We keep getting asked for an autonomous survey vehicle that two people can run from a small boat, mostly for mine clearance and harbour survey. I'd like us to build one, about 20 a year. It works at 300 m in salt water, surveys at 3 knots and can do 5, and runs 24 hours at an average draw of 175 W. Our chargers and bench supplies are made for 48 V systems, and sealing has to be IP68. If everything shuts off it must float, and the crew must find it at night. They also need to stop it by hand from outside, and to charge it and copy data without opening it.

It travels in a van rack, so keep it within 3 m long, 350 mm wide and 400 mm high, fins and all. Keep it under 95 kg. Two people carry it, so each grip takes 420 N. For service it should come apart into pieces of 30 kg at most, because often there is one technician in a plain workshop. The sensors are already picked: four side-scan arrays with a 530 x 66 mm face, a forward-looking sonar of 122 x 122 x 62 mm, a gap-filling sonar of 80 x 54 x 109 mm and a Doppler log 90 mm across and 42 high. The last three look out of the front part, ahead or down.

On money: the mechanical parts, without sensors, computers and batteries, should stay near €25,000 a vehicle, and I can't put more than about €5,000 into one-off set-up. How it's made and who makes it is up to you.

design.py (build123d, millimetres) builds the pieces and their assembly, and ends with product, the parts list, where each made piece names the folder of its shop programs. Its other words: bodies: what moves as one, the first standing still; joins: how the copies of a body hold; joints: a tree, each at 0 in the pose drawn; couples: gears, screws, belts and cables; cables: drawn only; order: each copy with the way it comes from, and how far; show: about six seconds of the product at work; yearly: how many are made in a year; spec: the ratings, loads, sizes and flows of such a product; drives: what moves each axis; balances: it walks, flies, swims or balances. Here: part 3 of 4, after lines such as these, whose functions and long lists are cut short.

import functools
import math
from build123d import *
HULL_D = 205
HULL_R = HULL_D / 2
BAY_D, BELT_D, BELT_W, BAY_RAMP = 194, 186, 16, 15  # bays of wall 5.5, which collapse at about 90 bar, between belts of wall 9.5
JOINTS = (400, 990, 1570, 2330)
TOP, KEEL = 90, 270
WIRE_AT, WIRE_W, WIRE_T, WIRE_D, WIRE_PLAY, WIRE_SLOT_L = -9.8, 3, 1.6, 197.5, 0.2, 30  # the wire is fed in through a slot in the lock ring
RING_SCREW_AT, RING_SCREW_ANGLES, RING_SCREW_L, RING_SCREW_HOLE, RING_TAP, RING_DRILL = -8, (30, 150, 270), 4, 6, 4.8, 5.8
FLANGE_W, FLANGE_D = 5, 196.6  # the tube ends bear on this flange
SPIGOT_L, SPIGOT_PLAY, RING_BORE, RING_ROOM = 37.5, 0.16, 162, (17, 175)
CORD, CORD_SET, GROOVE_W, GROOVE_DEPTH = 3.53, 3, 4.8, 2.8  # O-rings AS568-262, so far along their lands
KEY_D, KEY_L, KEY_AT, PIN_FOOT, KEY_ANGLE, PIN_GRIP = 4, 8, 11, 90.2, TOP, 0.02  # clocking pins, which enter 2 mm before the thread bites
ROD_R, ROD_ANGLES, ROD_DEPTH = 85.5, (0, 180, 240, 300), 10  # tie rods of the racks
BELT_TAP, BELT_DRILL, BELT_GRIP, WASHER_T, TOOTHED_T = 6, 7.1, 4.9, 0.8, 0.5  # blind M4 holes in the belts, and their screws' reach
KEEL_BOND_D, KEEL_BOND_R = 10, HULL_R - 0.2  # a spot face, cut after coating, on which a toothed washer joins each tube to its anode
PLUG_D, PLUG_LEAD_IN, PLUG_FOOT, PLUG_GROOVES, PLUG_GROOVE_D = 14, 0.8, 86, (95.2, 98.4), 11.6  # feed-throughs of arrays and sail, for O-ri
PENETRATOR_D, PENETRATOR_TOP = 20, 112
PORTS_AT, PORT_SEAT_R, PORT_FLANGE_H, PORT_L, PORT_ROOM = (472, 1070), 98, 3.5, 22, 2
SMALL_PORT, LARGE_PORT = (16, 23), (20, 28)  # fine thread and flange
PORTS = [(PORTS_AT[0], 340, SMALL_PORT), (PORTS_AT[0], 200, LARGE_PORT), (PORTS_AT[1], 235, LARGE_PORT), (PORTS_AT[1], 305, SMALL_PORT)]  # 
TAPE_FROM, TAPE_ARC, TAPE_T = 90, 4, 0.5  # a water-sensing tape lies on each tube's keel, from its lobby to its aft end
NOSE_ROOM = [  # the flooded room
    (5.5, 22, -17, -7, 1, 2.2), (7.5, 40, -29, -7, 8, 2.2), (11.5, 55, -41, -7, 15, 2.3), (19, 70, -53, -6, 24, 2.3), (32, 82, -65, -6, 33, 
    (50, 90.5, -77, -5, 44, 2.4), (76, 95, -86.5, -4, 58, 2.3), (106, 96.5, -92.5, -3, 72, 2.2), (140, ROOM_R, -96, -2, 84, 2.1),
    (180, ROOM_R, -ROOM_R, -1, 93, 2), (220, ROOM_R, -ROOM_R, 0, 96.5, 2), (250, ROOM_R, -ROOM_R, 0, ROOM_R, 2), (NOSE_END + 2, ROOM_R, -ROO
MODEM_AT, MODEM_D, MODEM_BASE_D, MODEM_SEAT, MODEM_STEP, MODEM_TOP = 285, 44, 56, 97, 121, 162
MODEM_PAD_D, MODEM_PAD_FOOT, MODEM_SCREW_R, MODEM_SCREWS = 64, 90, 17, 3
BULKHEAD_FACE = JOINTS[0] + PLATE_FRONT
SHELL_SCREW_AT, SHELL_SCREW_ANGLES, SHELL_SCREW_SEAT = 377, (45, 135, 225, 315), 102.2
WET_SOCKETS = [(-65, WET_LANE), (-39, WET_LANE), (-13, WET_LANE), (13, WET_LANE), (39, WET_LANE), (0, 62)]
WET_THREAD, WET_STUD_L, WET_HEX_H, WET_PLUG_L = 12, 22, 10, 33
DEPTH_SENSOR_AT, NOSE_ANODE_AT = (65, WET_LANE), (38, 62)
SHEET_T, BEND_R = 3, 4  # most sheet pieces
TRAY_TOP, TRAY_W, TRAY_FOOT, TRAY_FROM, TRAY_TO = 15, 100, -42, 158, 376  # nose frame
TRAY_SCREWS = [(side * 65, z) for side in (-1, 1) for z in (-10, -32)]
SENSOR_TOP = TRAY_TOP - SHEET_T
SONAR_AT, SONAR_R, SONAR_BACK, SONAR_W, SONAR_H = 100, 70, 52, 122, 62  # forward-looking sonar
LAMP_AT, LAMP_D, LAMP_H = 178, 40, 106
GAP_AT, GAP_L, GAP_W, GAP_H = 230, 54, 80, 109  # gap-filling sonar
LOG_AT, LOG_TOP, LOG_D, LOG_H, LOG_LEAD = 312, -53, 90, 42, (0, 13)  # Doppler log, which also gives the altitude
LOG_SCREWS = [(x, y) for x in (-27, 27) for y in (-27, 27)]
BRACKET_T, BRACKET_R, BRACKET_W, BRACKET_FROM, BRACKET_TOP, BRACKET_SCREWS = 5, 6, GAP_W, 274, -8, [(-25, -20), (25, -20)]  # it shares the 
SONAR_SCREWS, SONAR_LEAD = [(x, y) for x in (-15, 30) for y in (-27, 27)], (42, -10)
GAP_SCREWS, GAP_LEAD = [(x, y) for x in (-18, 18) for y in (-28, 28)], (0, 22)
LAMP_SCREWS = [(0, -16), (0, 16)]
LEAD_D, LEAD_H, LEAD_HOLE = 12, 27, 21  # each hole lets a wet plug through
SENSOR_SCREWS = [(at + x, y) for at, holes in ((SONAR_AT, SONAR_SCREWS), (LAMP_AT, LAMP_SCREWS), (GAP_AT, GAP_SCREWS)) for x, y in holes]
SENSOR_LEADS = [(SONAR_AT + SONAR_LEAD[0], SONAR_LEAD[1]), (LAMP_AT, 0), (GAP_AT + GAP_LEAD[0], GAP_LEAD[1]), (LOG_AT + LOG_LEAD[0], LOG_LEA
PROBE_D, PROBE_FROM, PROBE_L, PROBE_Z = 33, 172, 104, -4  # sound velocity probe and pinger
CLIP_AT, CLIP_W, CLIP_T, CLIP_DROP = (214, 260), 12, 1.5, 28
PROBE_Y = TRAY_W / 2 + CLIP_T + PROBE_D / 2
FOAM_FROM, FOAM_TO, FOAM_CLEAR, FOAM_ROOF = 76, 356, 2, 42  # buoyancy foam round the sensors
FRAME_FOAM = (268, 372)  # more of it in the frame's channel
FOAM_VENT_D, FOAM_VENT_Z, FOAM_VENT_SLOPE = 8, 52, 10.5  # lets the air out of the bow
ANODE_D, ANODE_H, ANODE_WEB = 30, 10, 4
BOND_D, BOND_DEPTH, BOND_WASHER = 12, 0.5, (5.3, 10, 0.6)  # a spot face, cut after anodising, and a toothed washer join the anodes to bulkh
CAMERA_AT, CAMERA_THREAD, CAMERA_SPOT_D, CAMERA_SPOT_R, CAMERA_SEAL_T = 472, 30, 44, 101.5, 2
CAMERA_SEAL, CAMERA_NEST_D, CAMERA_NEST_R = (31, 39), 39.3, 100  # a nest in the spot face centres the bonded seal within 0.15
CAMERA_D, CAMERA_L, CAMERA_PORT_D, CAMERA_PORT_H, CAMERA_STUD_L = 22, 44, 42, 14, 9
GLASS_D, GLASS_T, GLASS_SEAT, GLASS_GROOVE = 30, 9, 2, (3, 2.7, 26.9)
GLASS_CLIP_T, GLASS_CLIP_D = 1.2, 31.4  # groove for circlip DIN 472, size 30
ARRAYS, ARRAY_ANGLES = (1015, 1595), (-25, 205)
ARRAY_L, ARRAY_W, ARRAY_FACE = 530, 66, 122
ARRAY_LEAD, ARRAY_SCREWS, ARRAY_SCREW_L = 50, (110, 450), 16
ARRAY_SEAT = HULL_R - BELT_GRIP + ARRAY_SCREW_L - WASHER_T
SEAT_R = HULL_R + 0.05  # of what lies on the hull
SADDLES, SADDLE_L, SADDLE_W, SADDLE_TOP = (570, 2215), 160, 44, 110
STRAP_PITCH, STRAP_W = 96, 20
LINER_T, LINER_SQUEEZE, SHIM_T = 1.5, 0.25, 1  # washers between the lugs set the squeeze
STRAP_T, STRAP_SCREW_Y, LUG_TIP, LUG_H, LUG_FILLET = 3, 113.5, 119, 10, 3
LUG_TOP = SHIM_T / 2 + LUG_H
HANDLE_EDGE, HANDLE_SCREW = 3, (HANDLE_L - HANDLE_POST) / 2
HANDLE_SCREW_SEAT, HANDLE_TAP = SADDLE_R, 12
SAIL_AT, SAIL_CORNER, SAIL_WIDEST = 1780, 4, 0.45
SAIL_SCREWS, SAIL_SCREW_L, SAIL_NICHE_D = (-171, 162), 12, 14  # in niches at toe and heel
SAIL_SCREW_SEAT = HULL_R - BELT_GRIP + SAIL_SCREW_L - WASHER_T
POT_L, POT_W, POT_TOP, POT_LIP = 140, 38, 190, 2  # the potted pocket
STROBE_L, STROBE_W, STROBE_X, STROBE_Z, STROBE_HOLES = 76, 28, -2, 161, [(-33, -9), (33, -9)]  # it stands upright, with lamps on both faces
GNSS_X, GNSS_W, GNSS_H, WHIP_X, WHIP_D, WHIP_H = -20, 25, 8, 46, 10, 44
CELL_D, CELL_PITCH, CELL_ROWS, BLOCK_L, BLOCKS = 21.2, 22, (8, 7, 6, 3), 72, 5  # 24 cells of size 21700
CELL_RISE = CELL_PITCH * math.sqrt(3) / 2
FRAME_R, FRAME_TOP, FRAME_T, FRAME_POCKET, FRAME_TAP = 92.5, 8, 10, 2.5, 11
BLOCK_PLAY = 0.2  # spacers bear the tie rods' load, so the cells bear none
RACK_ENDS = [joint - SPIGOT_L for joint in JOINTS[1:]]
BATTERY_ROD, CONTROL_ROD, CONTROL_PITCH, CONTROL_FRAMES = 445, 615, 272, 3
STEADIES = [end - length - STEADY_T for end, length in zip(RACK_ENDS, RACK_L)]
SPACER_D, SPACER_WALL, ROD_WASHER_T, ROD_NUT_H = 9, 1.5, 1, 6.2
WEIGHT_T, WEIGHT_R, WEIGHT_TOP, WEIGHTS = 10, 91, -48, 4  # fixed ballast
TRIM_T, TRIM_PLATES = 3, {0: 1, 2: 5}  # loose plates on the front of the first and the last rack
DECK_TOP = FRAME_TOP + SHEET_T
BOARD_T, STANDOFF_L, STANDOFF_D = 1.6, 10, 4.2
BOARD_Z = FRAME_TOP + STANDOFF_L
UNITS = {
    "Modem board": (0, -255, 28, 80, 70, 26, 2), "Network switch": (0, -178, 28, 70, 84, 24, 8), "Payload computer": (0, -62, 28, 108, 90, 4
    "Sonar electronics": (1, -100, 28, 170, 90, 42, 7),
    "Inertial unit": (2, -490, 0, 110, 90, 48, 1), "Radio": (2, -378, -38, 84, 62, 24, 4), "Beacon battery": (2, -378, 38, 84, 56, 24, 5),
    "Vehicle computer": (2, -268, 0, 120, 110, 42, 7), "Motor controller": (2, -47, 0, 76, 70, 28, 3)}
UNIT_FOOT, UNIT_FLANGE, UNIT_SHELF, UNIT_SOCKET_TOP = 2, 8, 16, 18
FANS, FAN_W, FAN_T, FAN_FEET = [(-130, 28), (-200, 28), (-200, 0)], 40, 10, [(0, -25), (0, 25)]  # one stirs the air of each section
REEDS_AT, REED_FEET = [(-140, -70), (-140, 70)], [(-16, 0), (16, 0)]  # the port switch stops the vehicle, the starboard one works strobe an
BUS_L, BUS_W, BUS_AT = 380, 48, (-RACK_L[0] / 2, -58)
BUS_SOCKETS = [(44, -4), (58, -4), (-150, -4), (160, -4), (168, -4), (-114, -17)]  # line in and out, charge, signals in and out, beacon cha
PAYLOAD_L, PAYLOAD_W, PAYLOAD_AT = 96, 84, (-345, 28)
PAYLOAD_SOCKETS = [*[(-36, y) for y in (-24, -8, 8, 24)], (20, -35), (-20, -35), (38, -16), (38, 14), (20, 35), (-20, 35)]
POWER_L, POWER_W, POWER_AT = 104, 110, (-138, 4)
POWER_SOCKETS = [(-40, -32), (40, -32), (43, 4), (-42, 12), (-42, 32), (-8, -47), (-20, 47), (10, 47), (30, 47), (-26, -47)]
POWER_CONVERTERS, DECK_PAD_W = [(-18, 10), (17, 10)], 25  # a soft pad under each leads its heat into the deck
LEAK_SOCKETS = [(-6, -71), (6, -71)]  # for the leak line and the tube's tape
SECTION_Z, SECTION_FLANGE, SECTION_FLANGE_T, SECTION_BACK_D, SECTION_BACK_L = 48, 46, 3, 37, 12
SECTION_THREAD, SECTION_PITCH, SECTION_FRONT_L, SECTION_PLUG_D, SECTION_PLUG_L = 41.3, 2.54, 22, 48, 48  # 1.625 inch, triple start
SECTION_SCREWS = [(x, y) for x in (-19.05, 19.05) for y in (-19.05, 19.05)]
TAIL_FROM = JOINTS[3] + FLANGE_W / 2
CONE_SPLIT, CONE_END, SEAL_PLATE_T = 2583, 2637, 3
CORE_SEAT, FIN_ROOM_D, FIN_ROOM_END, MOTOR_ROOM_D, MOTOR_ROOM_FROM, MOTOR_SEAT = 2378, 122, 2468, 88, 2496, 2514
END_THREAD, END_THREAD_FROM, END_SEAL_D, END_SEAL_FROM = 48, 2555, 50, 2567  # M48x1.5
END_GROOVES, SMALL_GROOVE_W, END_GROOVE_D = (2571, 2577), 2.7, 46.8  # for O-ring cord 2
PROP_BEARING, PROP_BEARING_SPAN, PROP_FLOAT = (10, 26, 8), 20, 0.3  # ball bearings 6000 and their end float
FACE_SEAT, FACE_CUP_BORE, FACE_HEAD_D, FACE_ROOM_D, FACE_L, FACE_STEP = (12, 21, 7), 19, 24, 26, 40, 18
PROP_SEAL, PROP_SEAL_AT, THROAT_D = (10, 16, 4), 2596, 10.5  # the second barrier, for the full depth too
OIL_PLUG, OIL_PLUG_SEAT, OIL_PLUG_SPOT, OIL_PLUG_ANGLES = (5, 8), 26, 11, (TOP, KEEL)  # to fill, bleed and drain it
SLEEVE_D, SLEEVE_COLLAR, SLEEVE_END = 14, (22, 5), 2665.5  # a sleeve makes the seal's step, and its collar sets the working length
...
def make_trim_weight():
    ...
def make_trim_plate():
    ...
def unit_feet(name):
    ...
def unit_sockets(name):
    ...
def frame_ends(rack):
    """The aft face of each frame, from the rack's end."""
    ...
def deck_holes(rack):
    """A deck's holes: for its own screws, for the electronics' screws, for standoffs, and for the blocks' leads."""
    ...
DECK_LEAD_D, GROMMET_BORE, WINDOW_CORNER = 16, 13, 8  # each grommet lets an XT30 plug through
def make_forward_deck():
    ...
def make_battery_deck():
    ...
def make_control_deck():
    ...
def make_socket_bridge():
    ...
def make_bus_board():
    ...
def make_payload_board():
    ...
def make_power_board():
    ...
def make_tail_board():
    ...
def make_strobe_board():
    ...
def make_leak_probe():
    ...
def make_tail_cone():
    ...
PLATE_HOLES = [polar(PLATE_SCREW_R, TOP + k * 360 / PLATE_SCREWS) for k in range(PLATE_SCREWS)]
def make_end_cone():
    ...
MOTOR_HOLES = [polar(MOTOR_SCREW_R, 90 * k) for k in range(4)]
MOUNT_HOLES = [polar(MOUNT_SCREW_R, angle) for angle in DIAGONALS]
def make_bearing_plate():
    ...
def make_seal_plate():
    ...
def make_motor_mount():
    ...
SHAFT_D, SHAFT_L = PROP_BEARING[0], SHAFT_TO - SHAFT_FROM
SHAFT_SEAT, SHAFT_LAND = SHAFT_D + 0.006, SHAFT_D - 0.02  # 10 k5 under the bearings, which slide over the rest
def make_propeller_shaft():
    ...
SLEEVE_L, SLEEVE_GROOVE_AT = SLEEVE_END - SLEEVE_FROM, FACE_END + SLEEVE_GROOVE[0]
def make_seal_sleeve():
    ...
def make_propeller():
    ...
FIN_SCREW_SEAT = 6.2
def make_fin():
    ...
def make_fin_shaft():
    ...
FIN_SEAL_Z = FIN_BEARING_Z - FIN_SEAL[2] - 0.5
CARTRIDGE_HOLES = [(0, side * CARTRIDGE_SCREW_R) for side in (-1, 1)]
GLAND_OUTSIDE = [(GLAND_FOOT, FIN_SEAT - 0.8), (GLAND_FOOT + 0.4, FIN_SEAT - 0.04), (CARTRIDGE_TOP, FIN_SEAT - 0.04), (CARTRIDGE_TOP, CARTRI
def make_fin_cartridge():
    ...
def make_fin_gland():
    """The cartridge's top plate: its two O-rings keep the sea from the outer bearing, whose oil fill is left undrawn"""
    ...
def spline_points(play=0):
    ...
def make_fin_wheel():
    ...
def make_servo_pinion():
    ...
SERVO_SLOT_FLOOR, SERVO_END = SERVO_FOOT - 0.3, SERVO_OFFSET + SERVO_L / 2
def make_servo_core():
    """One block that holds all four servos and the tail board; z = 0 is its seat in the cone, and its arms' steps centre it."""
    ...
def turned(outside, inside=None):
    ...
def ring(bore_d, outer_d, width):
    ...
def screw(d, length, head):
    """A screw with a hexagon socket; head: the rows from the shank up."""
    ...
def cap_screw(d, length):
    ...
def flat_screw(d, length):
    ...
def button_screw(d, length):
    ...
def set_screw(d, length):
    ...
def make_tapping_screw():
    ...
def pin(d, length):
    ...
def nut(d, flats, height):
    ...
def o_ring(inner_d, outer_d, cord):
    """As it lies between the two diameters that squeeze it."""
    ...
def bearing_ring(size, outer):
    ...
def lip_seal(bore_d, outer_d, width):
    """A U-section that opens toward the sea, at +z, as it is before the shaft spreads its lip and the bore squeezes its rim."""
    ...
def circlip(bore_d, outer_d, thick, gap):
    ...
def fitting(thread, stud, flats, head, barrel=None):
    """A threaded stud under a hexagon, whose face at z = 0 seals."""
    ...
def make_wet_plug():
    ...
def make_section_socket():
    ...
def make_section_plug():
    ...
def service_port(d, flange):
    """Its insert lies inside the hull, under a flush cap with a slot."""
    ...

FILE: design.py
def make_lock_wire():
    """Coiled a little tight, so that it hugs its neck; its ends lie under the lock ring's slot."""
    return circlip(WIRE_D, WIRE_OUTER_D, WIRE_W, WIRE_SLOT_L / 2)


def leak_tape(k):
    """It follows the keel of a tube over belts and ramps, down to the floor of each bay."""
    floor = [(JOINTS[k] + TAPE_FROM - TUBE_FROM[k], BELT_D), *bay_rows(k)]
    with BuildPart() as piece:
        revolve(Rot(0, 0, KEEL - TAPE_ARC) * section(floor, [(z, d - 2 * TAPE_T) for z, d in floor]), Axis.Z, 2 * TAPE_ARC)
    return piece.part


def grommet(hole_d, bore_d):
    lips = [(-1.5, hole_d + 1), (0, hole_d + 2), (0, hole_d), (SHEET_T, hole_d), (SHEET_T, hole_d + 4), (SHEET_T + 1.5, hole_d + 4)]
    return turned(lips, [(-1.5, bore_d), (SHEET_T + 1.5, bore_d)])


def feed_through():
    """A spigot with two O-ring grooves and a keyed socket in its dry end; z is the distance from the hull's axis."""
    with BuildPart(mode=Mode.PRIVATE) as spigot:
        revolve(section([(PLUG_FOOT, PLUG_D - 2), (PLUG_FOOT + 1, PLUG_D - 0.1), (HULL_R + 1, PLUG_D - 0.1)], [(PLUG_FOOT, 9), (PLUG_FOOT + 6, 9), (PLUG_FOOT + 6, 0), (HULL_R + 1, 0)]), Axis.Z)
        for z in PLUG_GROOVES:
            revolve(band(z, SPIGOT_GROOVE_W, PLUG_GROOVE_D, PLUG_D), Axis.Z, mode=Mode.SUBTRACT)
    return spigot.part


def make_penetrator():
    with BuildPart() as piece:
        add(feed_through())
        with Locations((0, 0, HULL_R)):
            Cylinder(PENETRATOR_D / 2, PENETRATOR_TOP - HULL_R, align=UP)
    return piece.part


def make_seal_head():
    """The spring, O-ring and carbon ring that turn with the shaft."""
    d, length, step, grip = FACE_HEAD_D, FACE_END - FACE_AT, SLEEVE_FROM - FACE_AT - 1, SLEEVE_D - 0.03
    return turned([(0, 17), (2, 17), (2, d), (16, d), (16, d - 3), (length - 6, d - 3), (length - 6, d), (length, d)], [(0, 13), (step, 13), (step, grip), (length, grip)])


def thermal_pad(width, gap):
    """As it lies squeezed between a board and the metal under it."""
    with BuildPart() as piece:
        Box(width, width, gap, align=DOWN)
    return piece.part


def make_anode():
    return turned([(0, ANODE_D), (ANODE_H - 2, ANODE_D), (ANODE_H, ANODE_D - 4)], [(0, CLEARANCE[5]), (ANODE_WEB, CLEARANCE[5]), (ANODE_WEB, 10), (ANODE_H, 10)])


def make_modem_transducer():
    step, top = MODEM_STEP - MODEM_SEAT, MODEM_TOP - MODEM_SEAT
    with BuildPart() as piece:
        revolve(section([(-41, LEAD_D), (0, LEAD_D), (0, MODEM_BASE_D), (step - 3, MODEM_BASE_D), (step + 1, MODEM_D + 3), (top, MODEM_D)]), Axis.Z)
        fillet(piece.edges().sort_by(Axis.Z)[-1], 5)
        cut(bore(4, 11), [Pos(x, y) * FLIP for x, y in MODEM_HOLES])
    return piece.part


def hung(case, holes, lead, lead_h=LEAD_H):
    """A sensor that hangs under the nose frame: its case, its tapped holes and its lead's boss."""
    with BuildPart() as piece:
        add(case)
        with Locations(lead):
            Cylinder(LEAD_D / 2, lead_h, align=UP)
        cut(bore(4, 9), [Pos(x, y) for x, y in holes])
    return piece.part


def make_forward_sonar():
    with BuildPart() as case:
        with BuildSketch():
            Circle(SONAR_R)
            with Locations((SONAR_BACK, 0)):
                RectangleRounded(2 * SONAR_R, SONAR_W, 8, align=(Align.MAX, Align.CENTER), mode=Mode.INTERSECT)
        extrude(amount=-SONAR_H)
        chamfer(case.edges().group_by(Axis.Z)[0], 3)
    return hung(case.part, SONAR_SCREWS, SONAR_LEAD)


def make_gap_sonar():
    with BuildPart() as case:
        with BuildSketch():
            RectangleRounded(GAP_L, GAP_W, 6)
        extrude(amount=-GAP_H)
        with Locations((0, 0, -SENSOR_TOP)):
            Cylinder(GAP_H - SENSOR_TOP - 1, GAP_L, rotation=(0, 90, 0), mode=Mode.INTERSECT)
    return hung(case.part, GAP_SCREWS, GAP_LEAD)


def make_lamp():
    d, height = LAMP_D, LAMP_H
    case = turned([(1 - height, 0), (1 - height, d - 8), (3 - height, d - 8), (3 - height, d - 6), (4 - height, d), (22 - height, d), (24 - height, d - 3), (-16, d - 3), (-14, d), (0, d)])
    return hung(case, LAMP_SCREWS, (0, 0))


def make_velocity_probe():
    with BuildPart() as piece:
        Cylinder(PROBE_D / 2, PROBE_L, align=UP)
        with Locations((0, 0, 17)):
            Box(PROBE_D - 8, PROBE_D, 25, mode=Mode.SUBTRACT)
    return piece.part


def make_probe_clip():
    """A P-clip; its tab lies on the side toward -x."""
    with BuildPart() as piece:
        with BuildSketch():
            Circle(PROBE_D / 2 + CLIP_T)
            with Locations((-PROBE_D / 2 - CLIP_T, 0)):
                Rectangle(2 * CLIP_T, CLIP_DROP + 6, align=(Align.MIN, Align.MAX))
            Circle(PROBE_D / 2, mode=Mode.SUBTRACT)
        extrude(amount=CLIP_W / 2, both=True)
        cut(bore(CLEARANCE[4], PROBE_D), [Pos(0, -CLIP_DROP) * Rot(0, 90, 0)])
    return piece.part


def make_nose_foam():
    """Cast in the shell round a core, which leaves a tunnel for the frame and its sensors and the ways for water and air."""
    with BuildPart() as piece:
        add(nose_body(NOSE_ROOM))
        with Locations((FOAM_FROM, 0, 0)):
            Box(FOAM_TO - FOAM_FROM, HULL_D, HULL_D, align=(Align.MIN, Align.CENTER, Align.CENTER), mode=Mode.INTERSECT)
        with BuildSketch(Plane.YZ):
            with Locations((0, SENSOR_TOP - SONAR_H - FOAM_CLEAR)):
                for width, roof in ((SONAR_W + 2 * FOAM_CLEAR, SENSOR_TOP + FOAM_CLEAR), (TRAY_W + 2 * FOAM_CLEAR, FOAM_ROOF)):
                    RectangleRounded(width, roof - SENSOR_TOP + SONAR_H + FOAM_CLEAR, 1.5, align=(Align.CENTER, Align.MIN))
        extrude(amount=FOAM_TO, mode=Mode.SUBTRACT)
        with BuildSketch(Plane.YZ.offset(TRAY_FROM - 6)):
            Rectangle(GAP_W + 2 * FOAM_CLEAR, HULL_R, align=(Align.CENTER, Align.MAX))
            with Locations((-PROBE_Y, PROBE_Z), (PROBE_Y, PROBE_Z)):
                Circle(PROBE_D / 2 + CLIP_T + FOAM_CLEAR)
            with Locations((-PROBE_Y - 9, FOAM_ROOF)):
                Rectangle(PROBE_Y, FOAM_ROOF - PROBE_Z, align=(Align.MIN, Align.MAX))
        extrude(amount=FOAM_TO, mode=Mode.SUBTRACT)
        for x, d, way in ((MODEM_AT, MODEM_PAD_D + 2 * FOAM_CLEAR, 1), (LOG_AT, LOG_D + 4 * FOAM_CLEAR, -1)):
            with BuildSketch():
                with Locations((FOAM_TO, 0)):
                    SlotCenterToCenter(2 * (FOAM_TO - x), d)
            extrude(amount=way * HULL_R, mode=Mode.SUBTRACT)
        with BuildSketch(Plane.XZ):
            add(visor_outline())
            offset(amount=1)
        extrude(amount=HULL_D, both=True, mode=Mode.SUBTRACT)
        cut(bore(FLOOD_D + 2, 60, 1), FLOOD_HOLES)
        cut(bore(FOAM_VENT_D, 10, MODEM_AT - FOAM_FROM - 20), [Pos(FOAM_FROM, 0, FOAM_VENT_Z) * Rot(0, 90 - FOAM_VENT_SLOPE, 0)])
    return piece.part


def make_frame_foam():
    """Cast in the frame's channel, with a way for the log's lead."""
    inside = TRAY_W - 2 * SHEET_T
    with BuildPart() as piece:
        with BuildSketch(Plane.YZ.offset(FRAME_FOAM[0])) as outline:
            with Locations((0, TRAY_FOOT)):
                Rectangle(inside, SENSOR_TOP - TRAY_FOOT, align=(Align.CENTER, Align.MIN))
            fillet(outline.vertices().group_by(Axis.Y)[-1], BEND_R)
        extrude(amount=FRAME_FOAM[1] - FRAME_FOAM[0])
        cut(bore(LEAD_HOLE + 4, SENSOR_TOP - TRAY_FOOT), [Pos(*SENSOR_LEADS[3], SENSOR_TOP)])
    return piece.part


def make_camera():
    return turned([(-CAMERA_L, CAMERA_D - 2), (-12, CAMERA_D - 2), (-12, CAMERA_D), (0, CAMERA_D)], [(-CAMERA_L, 0), (-2, 0), (-2, 12), (0, 16)])


LOG_LEAD_H = 8


def make_doppler_log():
    with BuildPart() as case:
        revolve(section([(2 - LOG_H, 30), (12 - LOG_H, LOG_D), (0, LOG_D)]), Axis.Z)
        with Locations([Rot(0, 0, angle) * Pos(25, 0, 7 - LOG_H) * Rot(0, -20, 0) for angle in DIAGONALS]):
            Cylinder(15, 5)
    return hung(case.part, LOG_SCREWS, LOG_LEAD, LOG_LEAD_H)


def make_sonar_array():
    with BuildPart() as piece:
        with BuildSketch(Plane.XY.offset(ARRAY_FACE - 26)):
            with Locations((ARRAY_L / 2, 0)):
                RectangleRounded(ARRAY_L, ARRAY_W, 18)
        extrude(amount=26)
        chamfer(piece.edges().group_by(Axis.Z)[-1], 9)
        Cylinder(SEAT_R, 3 * ARRAY_L, rotation=(0, 90, 0), mode=Mode.SUBTRACT)
        cut(bore(CLEARANCE[5], 15) + bore(10, 0, 10), [Pos(x, 0, ARRAY_SEAT) for x in ARRAY_SCREWS])
        with Locations((ARRAY_LEAD, 0, 0)):
            add(feed_through())
    return piece.part


def make_cell_block():
    with BuildPart() as piece:
        for z in (0, BLOCK_L - 1):
            extrude(Pos(0, 0, z) * block_outline(CELL_PITCH / 2), 1, dir=(0, 0, 1))
        with Locations(CELLS):
            Cylinder(CELL_D / 2, BLOCK_L, align=UP)
        with Locations((0, -CELL_RISE + CELL_D / 2 + 1, BLOCK_L / 2)):
            Box(120, 6, BLOCK_L - 16)  # the protection board, with the lead's socket
    return piece.part


def unit(name, fins=0):
    """A cased board with flanges, a row of sockets and, if it runs warm, fins."""
    length, width, height, count = UNITS[name][3:]
    case_l = length - 2 * UNIT_FLANGE
    with BuildPart() as piece:
        with BuildSketch():
            RectangleRounded(length, width, 3)
            with Locations(unit_feet(name)):
                Circle(CLEARANCE[3] / 2, mode=Mode.SUBTRACT)
        extrude(amount=UNIT_FOOT)
        Box(case_l, width, UNIT_SOCKET_TOP - 6, align=UP)
        with BuildSketch():
            with Locations((UNIT_SHELF / 2, 0)):
                RectangleRounded(case_l - UNIT_SHELF, width - 2, 3)
        extrude(amount=height)
        with Locations(unit_sockets(name)):
            Box(9, 9, UNIT_SOCKET_TOP, align=UP)
        if fins:
            with Locations((0, 0, height)), GridLocations(0, (width - 12) / fins, 1, fins):
                Box(length, 4, height / 3, align=DOWN, mode=Mode.SUBTRACT)
    return piece.part


def make_fan():
    with BuildPart() as piece:
        Box(FAN_T, FAN_W, FAN_W + UNIT_FOOT, align=UP)
        Box(FAN_T, FAN_W + 20, UNIT_FOOT, align=UP)
        cut(bore(CLEARANCE[3], 0, UNIT_FOOT), [Pos(x, y) for x, y in FAN_FEET])
        with BuildSketch(Plane.YZ):
            with Locations((0, FAN_W / 2 + UNIT_FOOT)):
                Circle(FAN_W / 2 - 2)
                Circle(9, mode=Mode.SUBTRACT)
                with PolarLocations(13, 7):
                    Rectangle(14, 3, rotation=25, mode=Mode.SUBTRACT)
        extrude(amount=FAN_T, both=True, mode=Mode.SUBTRACT)
    return piece.part


REED_H = 14


def make_magnetic_switch():
    with BuildPart() as piece:
        Box(42, 14, UNIT_FOOT, align=UP)
        Box(24, 14, REED_H, align=UP)
        cut(bore(CLEARANCE[3], 0, UNIT_FOOT), [Pos(x, y) for x, y in REED_FEET])
    return piece.part


def make_gnss_antenna():
    with BuildPart() as piece:
        Box(GNSS_W, GNSS_W, GNSS_H, align=DOWN)
    return piece.part


ROTOR_D, MOTOR_BELL = 34, 7
MOTOR_SHAFT_L = SHAFT_FROM - JAW_L - MOTOR_FACE


def make_motor_stator():
    with BuildPart() as piece:
        revolve(section([(-MOTOR_L, MOTOR_D - 4), (2 - MOTOR_L, MOTOR_D), (0, MOTOR_D), (0, MOTOR_PILOT - 0.04), (2, MOTOR_PILOT - 0.04)],
                        [(-MOTOR_L, 0), (2 - MOTOR_L, 0), (2 - MOTOR_L, MOTOR_SHAFT + 0.06), (MOTOR_BELL - MOTOR_L, MOTOR_SHAFT + 0.06), (MOTOR_BELL - MOTOR_L, ROTOR_D + 1),
                         (-MOTOR_BELL, ROTOR_D + 1), (-MOTOR_BELL, MOTOR_SHAFT + 0.06), (2, MOTOR_SHAFT + 0.06)]), Axis.Z)
        with Locations(radial(14 - MOTOR_L, math.degrees(math.atan2(MOTOR_LEAD[1], MOTOR_LEAD[0])), MOTOR_D / 2 - 2)):
            Box(16, 11, 26, align=UP)  # the terminal box
        cut(bore(4, 8), [Pos(x, y) for x, y in MOTOR_HOLES])
    return piece.part


def make_motor_rotor():
    with BuildPart() as piece:
        revolve(section([(2.1 - MOTOR_L, MOTOR_SHAFT), (MOTOR_BELL + 0.1 - MOTOR_L, MOTOR_SHAFT), (MOTOR_BELL + 0.1 - MOTOR_L, ROTOR_D), (-MOTOR_BELL - 0.1, ROTOR_D),
                         (-MOTOR_BELL - 0.1, MOTOR_SHAFT), (MOTOR_SHAFT_L, MOTOR_SHAFT)]), Axis.Z)
        with Locations((0, MOTOR_SHAFT / 2, MOTOR_SHAFT_L)):
            Box(MOTOR_SHAFT, 2, HUB_L + 1, align=DOWN, mode=Mode.SUBTRACT)
    return piece.part


def jaws(angles):
    """The section of a coupling's jaws."""
    with BuildSketch() as sketch:
        for angle in angles:
            Polygon((0, 0), polar(HUB_D, angle - 25), polar(HUB_D, angle + 25), align=None)
        Circle(HUB_D / 2, mode=Mode.INTERSECT)
        Circle(6.5, mode=Mode.SUBTRACT)
    return sketch.sketch


def coupling_hub(bore_d, angles):
    """A hub from z = -HUB_L to 0, with its jaws above and a set screw toward +y."""
    with BuildPart() as piece:
        Cylinder(HUB_D / 2, HUB_L, align=DOWN)
        extrude(jaws(angles), JAW_L - 1, dir=(0, 0, 1))
        cut(bore(bore_d + 0.02, HUB_L), [Pos()])
        cut(bore(4, 0, HUB_D), [radial(-HUB_L / 2, TOP)])
    return piece.part


def make_coupling_spider():
    with BuildPart() as piece:
        Cylinder(HUB_D / 2, JAW_L, align=UP)
        extrude(jaws((0, 90, 180, 270)), JAW_L, dir=(0, 0, 1), mode=Mode.SUBTRACT)
    return piece.part


SERVO_NECK = GEAR_Z - 1


def make_servo_case():
    with BuildPart() as piece:
        with BuildSketch(Plane.XY.offset(SERVO_FOOT)):
            with Locations((SERVO_OFFSET, 0)):
                RectangleRounded(SERVO_L, SERVO_W, 1.5)
        extrude(amount=SERVO_TOP - SERVO_FOOT)
        with BuildSketch(Plane.XY.offset(SERVO_EAR)):
            with Locations((SERVO_OFFSET, 0)):
                RectangleRounded(54, SERVO_W - 2, 1.5)
            with Locations(SERVO_HOLES):
                Circle(1.7, mode=Mode.SUBTRACT)
        extrude(amount=SERVO_EAR_T)
        with Locations((0, 0, SERVO_TOP)):
            Cylinder(7, SERVO_NECK - SERVO_TOP, align=UP)
        cut(bore(8.06, 8), [Pos(0, 0, SERVO_NECK)])
        with BuildSketch(Plane.YZ.offset(SERVO_END)):
            with Locations((0, SERVO_LEAD_Z)):
                Circle(SERVO_GROMMET[1] / 2)
                Circle(SERVO_GROMMET[0] / 2, mode=Mode.SUBTRACT)
        extrude(amount=SERVO_GROMMET[2])
    return piece.part


def make_servo_output():
    with BuildPart() as piece:
        with Locations((0, 0, GEAR_Z)):
            Cylinder(4, 8.9, align=DOWN)
        with BuildSketch(Plane.XY.offset(GEAR_Z)):
            Polygon(*spline_points(), align=None)
        extrude(amount=GEAR_W - 0.5)
        cut(bore(3, 8), [Pos(0, 0, GEAR_Z + GEAR_W)])
    return piece.part


# ---------------------------------------------------------------- places
WORLD = Pos(0, 0, AXIS_Z) * Rot(0, 0, 90)
FORWARD = Rot(0, 180, 0)
FINS = [on_hull(FIN_AT, angle) for angle in FIN_ANGLES]
SERVOS = [fin * Pos(SERVO_X, 0) for fin in FINS]
MESH = Rot(0, 0, 180 / PINION_TEETH)
SAIL = Pos(SAIL_AT, 0, 0)
STROBE = SAIL * Pos(STROBE_X, BOARD_T / 2, STROBE_Z) * Rot(90, 0, 0)
TAIL_BOARD = station(TAIL_BOARD_AT) * FORWARD
BUS_BOARDS = [Pos(end + BUS_AT[0], BUS_AT[1], BOARD_Z) for end in RACK_ENDS[:2]]
PAYLOAD_BOARD = Pos(RACK_ENDS[0] + PAYLOAD_AT[0], PAYLOAD_AT[1], BOARD_Z)
POWER_BOARD = Pos(RACK_ENDS[2] + POWER_AT[0], POWER_AT[1], BOARD_Z)
LEAK_PROBES = [station(joint + SPIGOT_L) for joint in JOINTS]
BRIDGES = LEAK_PROBES[1:3]
SECTIONS = [bridge * Pos(0, SECTION_Z, SHEET_T) for bridge in BRIDGES]
CAMERA = on_hull(CAMERA_AT, KEEL, CAMERA_NEST_R + CAMERA_SEAL_T)
PLUGS = [on_hull(x, angle) for x, angle in TUBE_LEADS[1] + TUBE_LEADS[2]]
PORT_PLACES = [on_hull(x, angle, PORT_SEAT_R) for x, angle, _ in PORTS]
ARRAY_SEATS = [on_hull(x, angle, ARRAY_SEAT) for places in ARRAY_SCREW_PLACES for x, angle in places]
SAIL_SEATS = [on_hull(x, angle, SAIL_SCREW_SEAT) for x, angle in SAIL_SCREW_PLACES]
KEEL_SEATS = [on_hull(x, angle, KEEL_BOND_R + TOOTHED_T + ANODE_WEB) for x, angle in KEEL_ANODES]
BONDS = [seat * Pos(0, 0, -BOND_DEPTH) for seat in (station(BULKHEAD_FACE) * Pos(*NOSE_ANODE_AT) * FLIP, *[on_hull(TAIL_ANODE_AT, angle, TAIL_ANODE_SEAT) for angle in TAIL_ANODE_ANGLES])]
ANODES = [bond * Pos(0, 0, BOND_WASHER[2]) for bond in BONDS]
STRAPS = [Pos(x + side * STRAP_PITCH / 2, 0, 0) for x in SADDLES for side in (-1, 1)]
CLIPS = [Pos(x, side * PROBE_Y, PROBE_Z) * Rot(0, 0, 90 - 90 * side) * station(0) for side in (-1, 1) for x in CLIP_AT]
RODS = [(rack, hole) for rack in range(3) for hole in ROD_HOLES]
SPACERS = [station(RACK_ENDS[2] + x) * Pos(*hole) for x in frame_ends(2)[1:] for hole in ROD_HOLES]
CELL_SPACERS = [station(end + x) * Pos(*hole) for end in RACK_ENDS[:2] for x in frame_ends(0)[1:] for hole in ROD_HOLES]
NUT_SEATS = [station(STEADIES[rack]) * Pos(*hole) * FLIP for rack, hole in RODS]
TRIM_SEATS = {rack: STEADIES[rack] - ROD_WASHER_T - ROD_NUT_H for rack in TRIM_PLATES}
FAN_PLACES = [Pos(end + x, y, DECK_TOP) for end, (x, y) in zip(RACK_ENDS, FANS)]
JOINT_SIDES = [(x, side) for x in JOINTS for side in (-1, 1)][1:]
MOTOR_HUB_AT = SHAFT_FROM - JAW_L
PROP_BEARINGS = [station(x) for x in (END_THREAD_FROM, END_THREAD_FROM + PROP_BEARING[2] + PROP_BEARING_SPAN)]
FIN_BEARINGS = [fin * Pos(0, 0, z) for fin in FINS for z in (FIN_BEARING_Z, CARTRIDGE_FOOT)]


def unit_place(name):
    rack, x, y = UNITS[name][:3]
    return Pos(RACK_ENDS[rack] + x, y, DECK_TOP)


def on_decks(kind, z):
    return [Pos(RACK_ENDS[rack] + x, y, z) for rack in range(3) for x, y in deck_holes(rack)[kind]]

def spot(point):
    """A point of the vehicle's frame in the world."""
    return [round(v, 2) for v in (WORLD * Pos(*point)).position]


def heading(way):
    return [-round(way[1], 4), round(way[0], 4), round(way[2], 4)]


def copies(piece, places):
    return [WORLD * place * piece for place in places]


if __name__ == "__main__":
    assembly = Compound(children=[
        WORLD * station(TUBE_FROM[0]) * make_forward_tube(),  # Forward tube-1
        WORLD * station(TUBE_FROM[1]) * make_battery_tube(),  # Battery tube-1
        WORLD * station(TUBE_FROM[2]) * make_control_tube(),  # Control tube-1
        WORLD * station(JOINTS[0]) * make_nose_bulkhead(),  # Nose bulkhead-1
        *copies(make_joint_ring(), map(station, JOINTS[1:])),  # Joint ring
        *copies(make_lock_ring(), map(station, JOINTS)),  # Lock ring
        *copies(set_screw(3, 4), [on_hull(x, KEEL, FLANGE_D / 2 + 4) for x in JOINTS]),  # Lock screw
        *copies(o_ring(GROOVES[0][1], OUTER_D, CORD), [station(x + side * (GROOVES[0][0] + GROOVE_W / 2)) for x, side in JOINT_SIDES]),  # Joint O-ring
        *copies(o_ring(GROOVES[1][1], INNER_D, CORD), [station(x + side * (GROOVES[1][0] + GROOVE_W / 2)) for x, side in JOINT_SIDES]),  # Inner O-ring
        *copies(pin(KEY_D, KEY_L), [on_hull(x + side * KEY_AT, KEY_ANGLE, PIN_FOOT) for x, side in JOINT_SIDES]),  # Key pin
        *copies(cap_screw(3, RING_SCREW_L), [on_hull(x + RING_SCREW_AT, angle, RING_SCREW_SEAT) for x in JOINTS[1:] for angle in RING_SCREW_ANGLES]),  # Ring screw
        *copies(make_lock_wire(), [station(x + WIRE_AT) * Rot(0, 0, KEEL) for x in JOINTS]),  # Lock wire
        WORLD * station(TUBE_FROM[0]) * leak_tape(0),  # Forward leak tape-1
        WORLD * station(TUBE_FROM[1]) * leak_tape(1),  # Battery leak tape-1
        WORLD * station(TUBE_FROM[2]) * leak_tape(2),  # Control leak tape-1
        *copies(o_ring(PLUG_GROOVE_D, PLUG_D, 1.5), [place * Pos(0, 0, z + SPIGOT_GROOVE_W / 2) for place in PLUGS for z in PLUG_GROOVES]),  # Plug O-ring
        WORLD * PLUGS[4] * make_penetrator(),  # Penetrator-1
        WORLD * PORT_PLACES[0] * service_port(*SMALL_PORT),  # Service socket-1
        *copies(service_port(*LARGE_PORT), PORT_PLACES[1:3]),  # Charge socket
        WORLD * PORT_PLACES[3] * service_port(*SMALL_PORT),  # Vacuum port-1
        *copies(ring(4.3, 9, WASHER_T), ARRAY_SEATS + SAIL_SEATS + KEEL_SEATS),  # Hull washer
        *copies(ring(4.3, 8, TOOTHED_T), [on_hull(x, angle, KEEL_BOND_R) for x, angle in KEEL_ANODES]),  # Toothed washer
        *copies(cap_screw(4, 10), [place * Pos(0, 0, WASHER_T) for place in KEEL_SEATS]),  # Keel screw
        *copies(make_anode(), ANODES + [place * Pos(0, 0, -ANODE_WEB) for place in KEEL_SEATS]),  # Anode
        *copies(ring(*BOND_WASHER), BONDS),  # Anode washer
        *copies(cap_screw(5, 12), [place * Pos(0, 0, ANODE_WEB) for place in ANODES]),  # Anode screw

        WORLD * make_nose_shell(),  # Nose shell-1
        WORLD * make_sonar_window(),  # Sonar window-1
        *copies(flat_screw(5, 12), [on_hull(SHELL_SCREW_AT, angle, SHELL_SCREW_SEAT) for angle in SHELL_SCREW_ANGLES]),  # Shell screw
        WORLD * Pos(MODEM_AT, 0, MODEM_SEAT) * make_modem_transducer(),  # Modem transducer-1
        *copies(cap_screw(4, 16), [Pos(MODEM_AT + x, y, MODEM_PAD_FOOT) * FLIP for x, y in MODEM_HOLES]),  # Modem screw
        WORLD * make_nose_frame(),  # Nose frame-1
        *copies(cap_screw(5, 12), [station(BULKHEAD_FACE - SHEET_T) * Pos(y, z) * FLIP for y, z in TRAY_SCREWS]),  # Frame screw
        WORLD * Pos(SONAR_AT, 0, SENSOR_TOP) * make_forward_sonar(),  # Forward sonar-1
        WORLD * Pos(LAMP_AT, 0, SENSOR_TOP) * make_lamp(),  # Lamp-1
        WORLD * Pos(GAP_AT, 0, SENSOR_TOP) * make_gap_sonar(),  # Gap sonar-1
        WORLD * make_log_bracket(),  # Log bracket-1
        *copies(cap_screw(5, 14), [station(BULKHEAD_FACE - BRACKET_T) * Pos(y, z) * FLIP for y, z in BRACKET_SCREWS]),  # Bracket screw
        WORLD * Pos(LOG_AT, 0, LOG_TOP) * make_doppler_log(),  # Doppler log-1
        *copies(cap_screw(4, 12), [Pos(LOG_AT + x, y, LOG_TOP + BRACKET_T) for x, y in LOG_SCREWS]),  # Log screw
        WORLD * Pos(*SENSOR_LEADS[3], SENSOR_TOP) * grommet(LEAD_HOLE, 7),  # Split grommet-1
        *copies(cap_screw(4, 10), [Pos(x, y, TRAY_TOP) for x, y in SENSOR_SCREWS]),  # Sensor screw
        WORLD * station(PROBE_FROM) * Pos(-PROBE_Y, PROBE_Z) * make_velocity_probe(),  # Velocity probe-1
        WORLD * station(PROBE_FROM) * Pos(PROBE_Y, PROBE_Z) * pin(PROBE_D, PROBE_L),  # Pinger-1
        *copies(make_probe_clip(), CLIPS),  # Probe clip
        *copies(button_screw(4, 12), [place * Pos(CLIP_T - PROBE_D / 2, -CLIP_DROP) * Rot(0, 90, 0) for place in CLIPS]),  # Clip screw
        *copies(nut(4, 7, 5), [place * Pos(-CLIP_T - PROBE_D / 2 - SHEET_T, -CLIP_DROP) * Rot(0, -90, 0) for place in CLIPS]),  # Clip nut
        WORLD * make_nose_foam(),  # Nose foam-1
        WORLD * make_frame_foam(),  # Frame foam-1
        *copies(fitting(WET_THREAD, WET_STUD_L, 18, WET_HEX_H, barrel=(15, 11)), [station(BULKHEAD_FACE) * Pos(y, z) * FLIP for y, z in WET_SOCKETS]),  # Wet socket
        *copies(make_wet_plug(), [station(BULKHEAD_FACE - WET_HEX_H) * Pos(y, z) * FLIP for y, z in WET_SOCKETS]),  # Wet plug
        WORLD * station(BULKHEAD_FACE) * Pos(*DEPTH_SENSOR_AT) * FLIP * fitting(WET_THREAD, WET_STUD_L, 18, WET_HEX_H, barrel=(16, 18)),  # Depth sensor-1

        WORLD * CAMERA * Pos(0, 0, -CAMERA_SEAL_T) * ring(*CAMERA_SEAL, CAMERA_SEAL_T),  # Port seal-1
        WORLD * CAMERA * make_camera_port(),  # Camera port-1
        WORLD * CAMERA * Pos(0, 0, GLASS_SEAT) * make_camera_window(),  # Camera window-1
        WORLD * CAMERA * Pos(0, 0, GLASS_SEAT + GLASS_GROOVE[0] + GLASS_GROOVE[1] / 2) * o_ring(GLASS_GROOVE[2], GLASS_D, 2),  # Window O-ring-1
        WORLD * CAMERA * Pos(0, 0, GLASS_SEAT + GLASS_T) * circlip(26, GLASS_CLIP_D, GLASS_CLIP_T, 8),  # Window clip-1
        WORLD * CAMERA * make_camera(),  # Camera-1
        *copies(make_sonar_array(), [on_hull(x, angle) for x in ARRAYS for angle in ARRAY_ANGLES]),  # Sonar array
        *copies(cap_screw(4, ARRAY_SCREW_L), [place * Pos(0, 0, WASHER_T) for place in ARRAY_SEATS]),  # Array screw

        *copies(make_saddle(), [Pos(x, 0, 0) for x in SADDLES]),  # Saddle
        *copies(make_handle(), [Pos(x, 0, SADDLE_TOP) * Rot(90, 0, 0) for x in SADDLES]),  # Handle
        *copies(flat_screw(5, 16), [Pos(x + side * HANDLE_SCREW, 0, HANDLE_SCREW_SEAT) * FLIP for x in SADDLES for side in (-1, 1)]),  # Handle screw
        *copies(make_strap(), STRAPS + [place * FLIP for place in STRAPS]),  # Strap
        *copies(make_strap_liner(), STRAPS + [place * FLIP for place in STRAPS]),  # Strap liner
        *copies(cap_screw(5, 30), [place * Pos(0, side * STRAP_SCREW_Y, LUG_TOP) for place in STRAPS for side in (-1, 1)]),  # Strap screw
        *copies(ring(5.3, 10, SHIM_T), [place * Pos(0, side * STRAP_SCREW_Y, -SHIM_T / 2) for place in STRAPS for side in (-1, 1)]),  # Strap shim
        *copies(nut(5, 8, 6.2), [place * FLIP * Pos(0, -side * STRAP_SCREW_Y, LUG_TOP) for place in STRAPS for side in (-1, 1)]),  # Strap nut

        WORLD * SAIL * make_sail_base(),  # Sail base-1
        WORLD * SAIL * make_sail_lantern(),  # Sail lantern-1
        WORLD * SAIL * make_sail_cap(),  # Sail cap-1
        WORLD * SAIL * make_potting(),  # Potting-1
        *copies(cap_screw(4, SAIL_SCREW_L), [place * Pos(0, 0, WASHER_T) for place in SAIL_SEATS]),  # Sail screw
        WORLD * STROBE * make_strobe_board(),  # Strobe board-1
        WORLD * SAIL * Pos(GNSS_X, 0, POT_TOP) * make_gnss_antenna(),  # Satellite antenna-1
        WORLD * SAIL * Pos(WHIP_X, 0, LANTERN_FOOT - 3) * pin(WHIP_D, WHIP_H),  # Wireless antenna-1

        *copies(make_rack_frame(), [station(RACK_ENDS[rack] + x - FRAME_T) for rack in range(3) for x in frame_ends(rack)]),  # Rack frame
        *copies(make_cell_block(), [station(end + x - FRAME_POCKET + BLOCK_PLAY / 2) for end in RACK_ENDS[:2] for x in frame_ends(0)[1:]]),  # Cell block
        *copies(turned([(-BATTERY_ROD, 5), (0, 5)]), [station(RACK_ENDS[rack] + ROD_DEPTH - BATTERY_ROD) * Pos(*hole) * FLIP for rack, hole in RODS[:8]]),  # Battery rod
        *copies(turned([(-CONTROL_ROD, 5), (0, 5)]), [station(RACK_ENDS[rack] + ROD_DEPTH - CONTROL_ROD) * Pos(*hole) * FLIP for rack, hole in RODS[8:]]),  # Control rod
        *copies(make_rack_steady(), map(station, STEADIES)),  # Rack steady
        *copies(ring(5.3, 10, ROD_WASHER_T), NUT_SEATS),  # Rod washer
        *copies(nut(5, 8, ROD_NUT_H), [place * Pos(0, 0, ROD_WASHER_T) for place in NUT_SEATS]),  # Rod nut
        *copies(make_trim_plate(), [station(TRIM_SEATS[rack] - (k + 1) * TRIM_T) for rack, count in TRIM_PLATES.items() for k in range(count)]),  # Trim plate
        *copies(nut(5, 8, ROD_NUT_H), [station(TRIM_SEATS[rack] - count * TRIM_T) * Pos(*hole) * FLIP for rack, count in TRIM_PLATES.items() for hole in WEIGHT_HOLES]),  # Trim nut
        *copies(make_cell_spacer(), CELL_SPACERS),  # Cell spacer
        *copies(make_rack_spacer(), SPACERS[:2] + SPACERS[4:]),  # Rack spacer
        *copies(make_trim_spacer(), SPACERS[2:4]),  # Trim spacer
        *copies(make_trim_weight(), [station(RACK_ENDS[2] - FRAME_T - (k + 1) * WEIGHT_T) for k in range(WEIGHTS)]),  # Trim weight
        WORLD * Pos(RACK_ENDS[0], 0, FRAME_TOP) * make_forward_deck(),  # Forward deck-1
        WORLD * Pos(RACK_ENDS[1], 0, FRAME_TOP) * make_battery_deck(),  # Battery deck-1
        WORLD * Pos(RACK_ENDS[2], 0, FRAME_TOP) * make_control_deck(),  # Control deck-1
        *copies(button_screw(4, 12), on_decks(0, DECK_TOP)),  # Deck screw
        *copies(cap_screw(3, 5), on_decks(1, DECK_TOP + UNIT_FOOT)),  # Unit screw
        *copies(ring(3, STANDOFF_D, STANDOFF_L), on_decks(2, FRAME_TOP)),  # Standoff
        *copies(grommet(DECK_LEAD_D, GROMMET_BORE), on_decks(3, FRAME_TOP)),  # Grommet
        *copies(button_screw(3, 6), on_decks(2, BOARD_Z + BOARD_T)),  # Board screw
        *copies(make_bus_board(), BUS_BOARDS),  # Bus board
        WORLD * PAYLOAD_BOARD * make_payload_board(),  # Payload board-1
        WORLD * POWER_BOARD * make_power_board(),  # Power board-1
        *copies(thermal_pad(DECK_PAD_W, BOARD_Z - DECK_TOP), [POWER_BOARD * Pos(x, y) for x, y in POWER_CONVERTERS]),  # Deck pad
        WORLD * unit_place("Modem board") * unit("Modem board"),  # Modem board-1
        WORLD * unit_place("Network switch") * unit("Network switch"),  # Network switch-1
        WORLD * unit_place("Payload computer") * unit("Payload computer", 9),  # Payload computer-1
        WORLD * unit_place("Sonar electronics") * unit("Sonar electronics", 9),  # Sonar electronics-1
        WORLD * unit_place("Inertial unit") * unit("Inertial unit"),  # Inertial unit-1
        WORLD * unit_place("Radio") * unit("Radio"),  # Radio-1
        WORLD * unit_place("Beacon battery") * unit("Beacon battery"),  # Beacon battery-1
        WORLD * unit_place("Vehicle computer") * unit("Vehicle computer", 12),  # Vehicle computer-1
        WORLD * unit_place("Motor controller") * unit("Motor controller", 7),  # Motor controller-1
        *copies(make_fan(), FAN_PLACES),  # Fan
        *copies(make_magnetic_switch(), [Pos(RACK_ENDS[2] + x, y, DECK_TOP) for x, y in REEDS_AT]),  # Magnetic switch
        *copies(make_leak_probe(), LEAK_PROBES),  # Leak probe
        *copies(button_screw(5, 10), [place * Pos(x, y, BOARD_T) for place in LEAK_PROBES for x, y in ROD_HOLES[2:]]),  # Probe screw
        *copies(make_socket_bridge(), BRIDGES),  # Socket bridge
        *copies(button_screw(5, 12), [place * Pos(x, y, SHEET_T) for place in BRIDGES for x, y in ROD_HOLES[:2]]),  # Bridge screw
        *copies(make_section_socket(), SECTIONS),  # Section socket
        *copies(button_screw(3, 6), [place * Pos(x, y, SECTION_FLANGE_T) for place in SECTIONS for x, y in SECTION_SCREWS]),  # Socket screw
        *copies(make_section_plug(), SECTIONS),  # Section plug

        WORLD * station(TAIL_FROM) * make_tail_cone(),  # Tail cone-1
        WORLD * station(END_THREAD_FROM) * make_end_cone(),  # End cone-1
        *copies(o_ring(END_GROOVE_D, END_SEAL_D, 2), [station(x + SMALL_GROOVE_W / 2) for x in END_GROOVES]),  # End O-ring
        *copies(bearing_ring(PROP_BEARING, True), PROP_BEARINGS),  # Shaft bearing outer
        *copies(bearing_ring(PROP_BEARING, False), PROP_BEARINGS),  # Shaft bearing inner
        WORLD * station(SHAFT_FROM) * make_propeller_shaft(),  # Propeller shaft-1
        WORLD * station(PROP_SEAL_AT) * lip_seal(*PROP_SEAL),  # Shaft seal-1
        WORLD * station(FACE_FLOOR) * ring(FACE_CUP_BORE, FACE_SEAT[1] + 0.4, FACE_SEAT[2]),  # Seal cup-1
        WORLD * station(FACE_FLOOR) * ring(FACE_SEAT[0], FACE_CUP_BORE, FACE_SEAT[2]),  # Seal seat-1
        WORLD * station(FACE_AT) * make_seal_head(),  # Seal head-1
        WORLD * station(SLEEVE_FROM) * make_seal_sleeve(),  # Seal sleeve-1
        WORLD * station(SLEEVE_GROOVE_AT + SPIGOT_GROOVE_W / 2) * o_ring(SHAFT_LAND, SLEEVE_GROOVE[1], 1.5),  # Sleeve O-ring-1
        *copies(button_screw(*OIL_PLUG), [on_hull(OIL_PLUG_AT, angle, OIL_PLUG_SEAT) for angle in OIL_PLUG_ANGLES]),  # Oil plug
        WORLD * on_hull(DRIVE_PIN_AT, TOP, -DRIVE_PIN_L / 2) * pin(DRIVE_PIN_D, DRIVE_PIN_L),  # Drive pin-1
        WORLD * station(END_THREAD_FROM - BEARING_PLATE_T) * make_bearing_plate(),  # Bearing plate-1
        WORLD * station(CONE_END) * make_seal_plate(),  # Seal plate-1
        *copies(flat_screw(3, 8), [end * Pos(x, y) for end in (station(END_THREAD_FROM - BEARING_PLATE_T) * FORWARD, station(CONE_END + SEAL_PLATE_T)) for x, y in PLATE_HOLES]),  # Plate screw
        WORLD * station(PROP_FROM) * make_propeller(),  # Propeller-1
        WORLD * station(SHAFT_TO) * ring(*PROP_WASHER),  # Propeller washer-1
        WORLD * station(SHAFT_TO + PROP_WASHER[2]) * ring(*PROP_LOCK),  # Wedge washer-1
        WORLD * station(SHAFT_TO + PROP_WASHER[2] + PROP_LOCK[2]) * cap_screw(6, 16),  # Propeller screw-1
        WORLD * station(MOTOR_FACE) * make_motor_mount(),  # Motor mount-1
        WORLD * station(MOTOR_FACE) * make_motor_stator(),  # Motor stator-1
        WORLD * station(MOTOR_FACE) * make_motor_rotor(),  # Motor rotor-1
        *copies(flat_screw(4, 12), [station(MOTOR_SEAT) * Pos(x, y) for x, y in MOTOR_HOLES]),  # Motor screw
        *copies(cap_screw(4, 12), [station(MOTOR_FACE) * Pos(x, y) * FLIP for x, y in MOUNT_HOLES]),  # Mount screw
        WORLD * station(MOTOR_HUB_AT) * coupling_hub(MOTOR_SHAFT, (0, 180)),  # Motor hub-1
        WORLD * station(MOTOR_HUB_AT) * make_coupling_spider(),  # Coupling spider-1
        WORLD * station(SHAFT_FROM) * FORWARD * coupling_hub(SHAFT_D, (90, 270)),  # Shaft hub-1
        *copies(set_screw(4, 8), [on_hull(MOTOR_HUB_AT - HUB_L / 2, TOP, MOTOR_SHAFT / 2 + 7), on_hull(SHAFT_FROM + HUB_L / 2, TOP, SHAFT_FLAT + 8)]),  # Hub screw

        *copies(make_fin(), FINS),  # Fin
        *copies(flat_screw(3, 10), [fin * Pos(0, -FIN_SCREW_SEAT, FIN_SCREW_Z) * Rot(90, 0, 0) for fin in FINS]),  # Fin screw
        *copies(make_fin_shaft(), FINS),  # Fin shaft
        *copies(make_fin_cartridge(), FINS),  # Fin cartridge
        *copies(make_fin_gland(), FINS),  # Fin gland
        *copies(flat_screw(3, 12), [fin * Pos(x, y, GLAND_TOP) for fin in FINS for x, y in CARTRIDGE_HOLES]),  # Cartridge screw
        *copies(o_ring(CARTRIDGE_GROOVE_D, CARTRIDGE_D, 2), [fin * Pos(0, 0, CARTRIDGE_GROOVE + SMALL_GROOVE_W / 2) for fin in FINS]),  # Cartridge O-ring
        *copies(o_ring(FIN_SHAFT_D, GLAND_GROOVE[2], 1.5), [fin * Pos(0, 0, GLAND_GROOVE[0] + GLAND_GROOVE[1] / 2) for fin in FINS]),  # Gland O-ring
        *copies(o_ring(GLAND_OUTSIDE[1][1], SPIGOT_GROOVE_D, 1.5), [fin * Pos(0, 0, CARTRIDGE_TOP - SPIGOT_GROOVE_W / 2) for fin in FINS]),  # Spigot O-ring
        *copies(lip_seal(*FIN_SEAL), [fin * Pos(0, 0, FIN_SEAL_Z) for fin in FINS]),  # Fin seal
        *copies(bearing_ring(FIN_BEARING, True), FIN_BEARINGS),  # Fin bearing outer
        *copies(bearing_ring(FIN_BEARING, False), FIN_BEARINGS),  # Fin bearing inner
        *copies(circlip(CLIP_GROOVE_D, 12, 0.7, 5.3), [fin * Pos(0, 0, CLIP_GROOVE_Z + 0.02) for fin in FINS]),  # Shaft clip
        *copies(make_fin_wheel(), FINS),  # Fin wheel

        *copies(set_screw(3, 4), [fin * Pos(-FIN_FLAT - 4, 0, WHEEL_SCREW_Z) * Rot(0, -90, 0) for fin in FINS]),  # Wheel screw
        WORLD * station(CORE_SEAT) * make_servo_core(),  # Servo core-1
        *copies(cap_screw(4, 12), [station(CORE_SEAT - CORE_ARM_T) * Pos(*polar(CORE_SCREW_R, angle)) * FLIP for angle in DIAGONALS]),  # Core screw
        *copies(make_servo_case(), SERVOS),  # Servo case
        *copies(make_servo_output(), [servo * MESH for servo in SERVOS]),  # Servo output
        *copies(make_servo_pinion(), [servo * MESH * Pos(0, 0, GEAR_Z) for servo in SERVOS]),  # Servo pinion
        *copies(screw(3, 6, [(0, 3), (0, 6.9), (0.7, 6.9), (1.65, 3)]), [servo * Pos(0, 0, GEAR_Z + GEAR_W) for servo in SERVOS]),  # Pinion screw
        WORLD * TAIL_BOARD * make_tail_board(),  # Tail board-1
        WORLD * TAIL_BOARD * Pos(*TAIL_CONVERTER) * thermal_pad(CORE_PAD_W, CORE_POST),  # Core pad-1
        *copies(ring(3.2, 6, CORE_POST), [TAIL_BOARD * Pos(x, y, -CORE_POST) for x, y in TAIL_HOLES]),  # Board spacer
        *copies(button_screw(3, 16), [TAIL_BOARD * Pos(x, y, BOARD_T) for x, y in TAIL_HOLES]),  # Spacer screw
        *copies(button_screw(3, 8), [servo * Pos(x, y, SERVO_EAR + SERVO_EAR_T) for servo in SERVOS for x, y in SERVO_HOLES]),  # Servo screw
        *copies(make_tapping_screw(), [STROBE * Pos(x, y, BOARD_T) for x, y in STROBE_HOLES]),  # Tapping screw
    ])


# ---------------------------------------------------------------- harness
LANE, LOW_LANE = 68, 56  # heights at which the leads cross the decks
PLUG_H = 10


def lead(d, *corners, finish="black rubber"):
    """A cable through these corners, each bent at a radius of 3.5 diameters."""
    points = [Vector(corner) for corner in corners]
    ways = [(b - a).normalized() for a, b in zip(points, points[1:])]
    through = [(points[0], ways[0])]
    for corner, into, out in zip(points[1:], ways, ways[1:]):
        run = 3.5 * d * math.tan(math.radians(into.get_angle(out)) / 2)
        through += [(corner - into * run, into), (corner + out * run, out)] if run > 0.5 else []
    through.append((points[-1], ways[-1]))
    return {"d": d, "finish": finish, "through": [["hull", spot(point), heading(tuple(way))] for point, way in through]}


def socket(name, k):
    return tuple((unit_place(name) * Pos(*unit_sockets(name)[k], UNIT_SOCKET_TOP)).position)


def plug(place, sockets, k, height=PLUG_H):
    return tuple((place * Pos(*sockets[k], BOARD_T + height)).position)


def up(end, lane=LANE):
    """From a socket up to a lane."""
    return end, (*end[:2], lane)


def down(end, lane=LANE):
    return up(end, lane)[::-1]


def payload(k):
    return plug(PAYLOAD_BOARD, PAYLOAD_SOCKETS, k)


def power(k):
    return plug(POWER_BOARD, POWER_SOCKETS, k)


def bus(battery, k):
    return plug(BUS_BOARDS[battery], BUS_SOCKETS, k)


def tail(k):
    """From a socket of the tail board forward, clear of its plugs."""
    end = plug(TAIL_BOARD, TAIL_SOCKETS, k)
    return end, (end[0] - 18, *end[1:])


def wet_lead(start, k, d=6):
    """From a sensor in the nose to its plug."""
    end = (BULKHEAD_FACE - WET_HEX_H - WET_PLUG_L, *WET_SOCKETS[k])
    return lead(d, start, (start[0] + 12, *start[1:]), (end[0] - 12, *end[1:]), end) if start[1:] != end[1:] else lead(d, start, end)


def bight(d, start, x, lane, low=-40):
    """A lead's slack, which lets a joint be drawn 150 apart to reach its plug: from start to a loop that hangs across the hull at station x."""
    _, y, z = start
    across = y - math.copysign(7.5 * d, y)
    return start, (x, y, z), (x, y, low), (x, across, low), (x, across, lane)


def dry_lead(k, at, end, lane=LANE, d=4):
    """From the back of a bulkhead fitting to a socket on the forward deck."""
    return lead(d, *bight(d, (BULKHEAD_FACE + WET_STUD_L, *at), CAMERA_AT + 20 + 7 * k, lane), *down(end, lane), finish=BLUE)


CONTACTS = [polar(12, angle) for angle in (180, 135, 90, 45, 0, -45, -135, -90)] + [(0, 0)]  # where the leads enter a section's socket and plug


def contact(joint, k, run):
    return tuple((SECTIONS[joint] * Pos(*CONTACTS[k], run)).position)


def to_socket(joint, k, lane=LANE, y=0):
    """From a lane at the rack's end into the back of its socket."""
    return (RACK_ENDS[joint] - 4, y, lane), contact(joint, k, -SECTION_BACK_L - 18), contact(joint, k, -SECTION_BACK_L)


def from_plug(d, joint, k, lane=LANE):
    start = contact(joint, k, SECTION_PLUG_L)
    return bight(d, start, start[0] + 26 + 7 * min(k, 6), lane, -26)


def to_plug(joint, k, run):
    return contact(joint, k, SECTION_PLUG_L + run), contact(joint, k, SECTION_PLUG_L)


def leak_start(k, inlet=0):
    x = JOINTS[k] + SPIGOT_L + BOARD_T + 2.5
    return (x, LEAK_SOCKETS[inlet][0], LEAK_SOCKETS[inlet][1] + 3), x


def tape_lead(k):
    """From a tube's leak tape, in a loop of slack, to the probe in its lobby."""
    (end, x), start = leak_start(k, 1), JOINTS[k] + TAPE_FROM + 3
    return lead(2, (start, 0, TAPE_T - BELT_D / 2), (start, 0, -66), (start, 22, -30), (start, 22, 10), (x, 22, 10), (x, end[1], -30), end, finish=GREY)


def on_plug(k, r, shift=(0, 0)):
    """A point on the axis of an array's or the sail's feed-through."""
    return tuple((PLUGS[k] * Pos(*shift, r)).position)


def dry_end(k, shift=(0, 0), run=20):
    return on_plug(k, PLUG_FOOT + 6, shift), on_plug(k, PLUG_FOOT - run, shift)


def from_port(k, y, lane):
    """From a service port's dry end, inward and up to a lane."""
    return *[tuple((PORT_PLACES[k] * Pos(0, 0, -PORT_L - run)).position) for run in (0, 26)], (PORTS[k][0], y, lane)
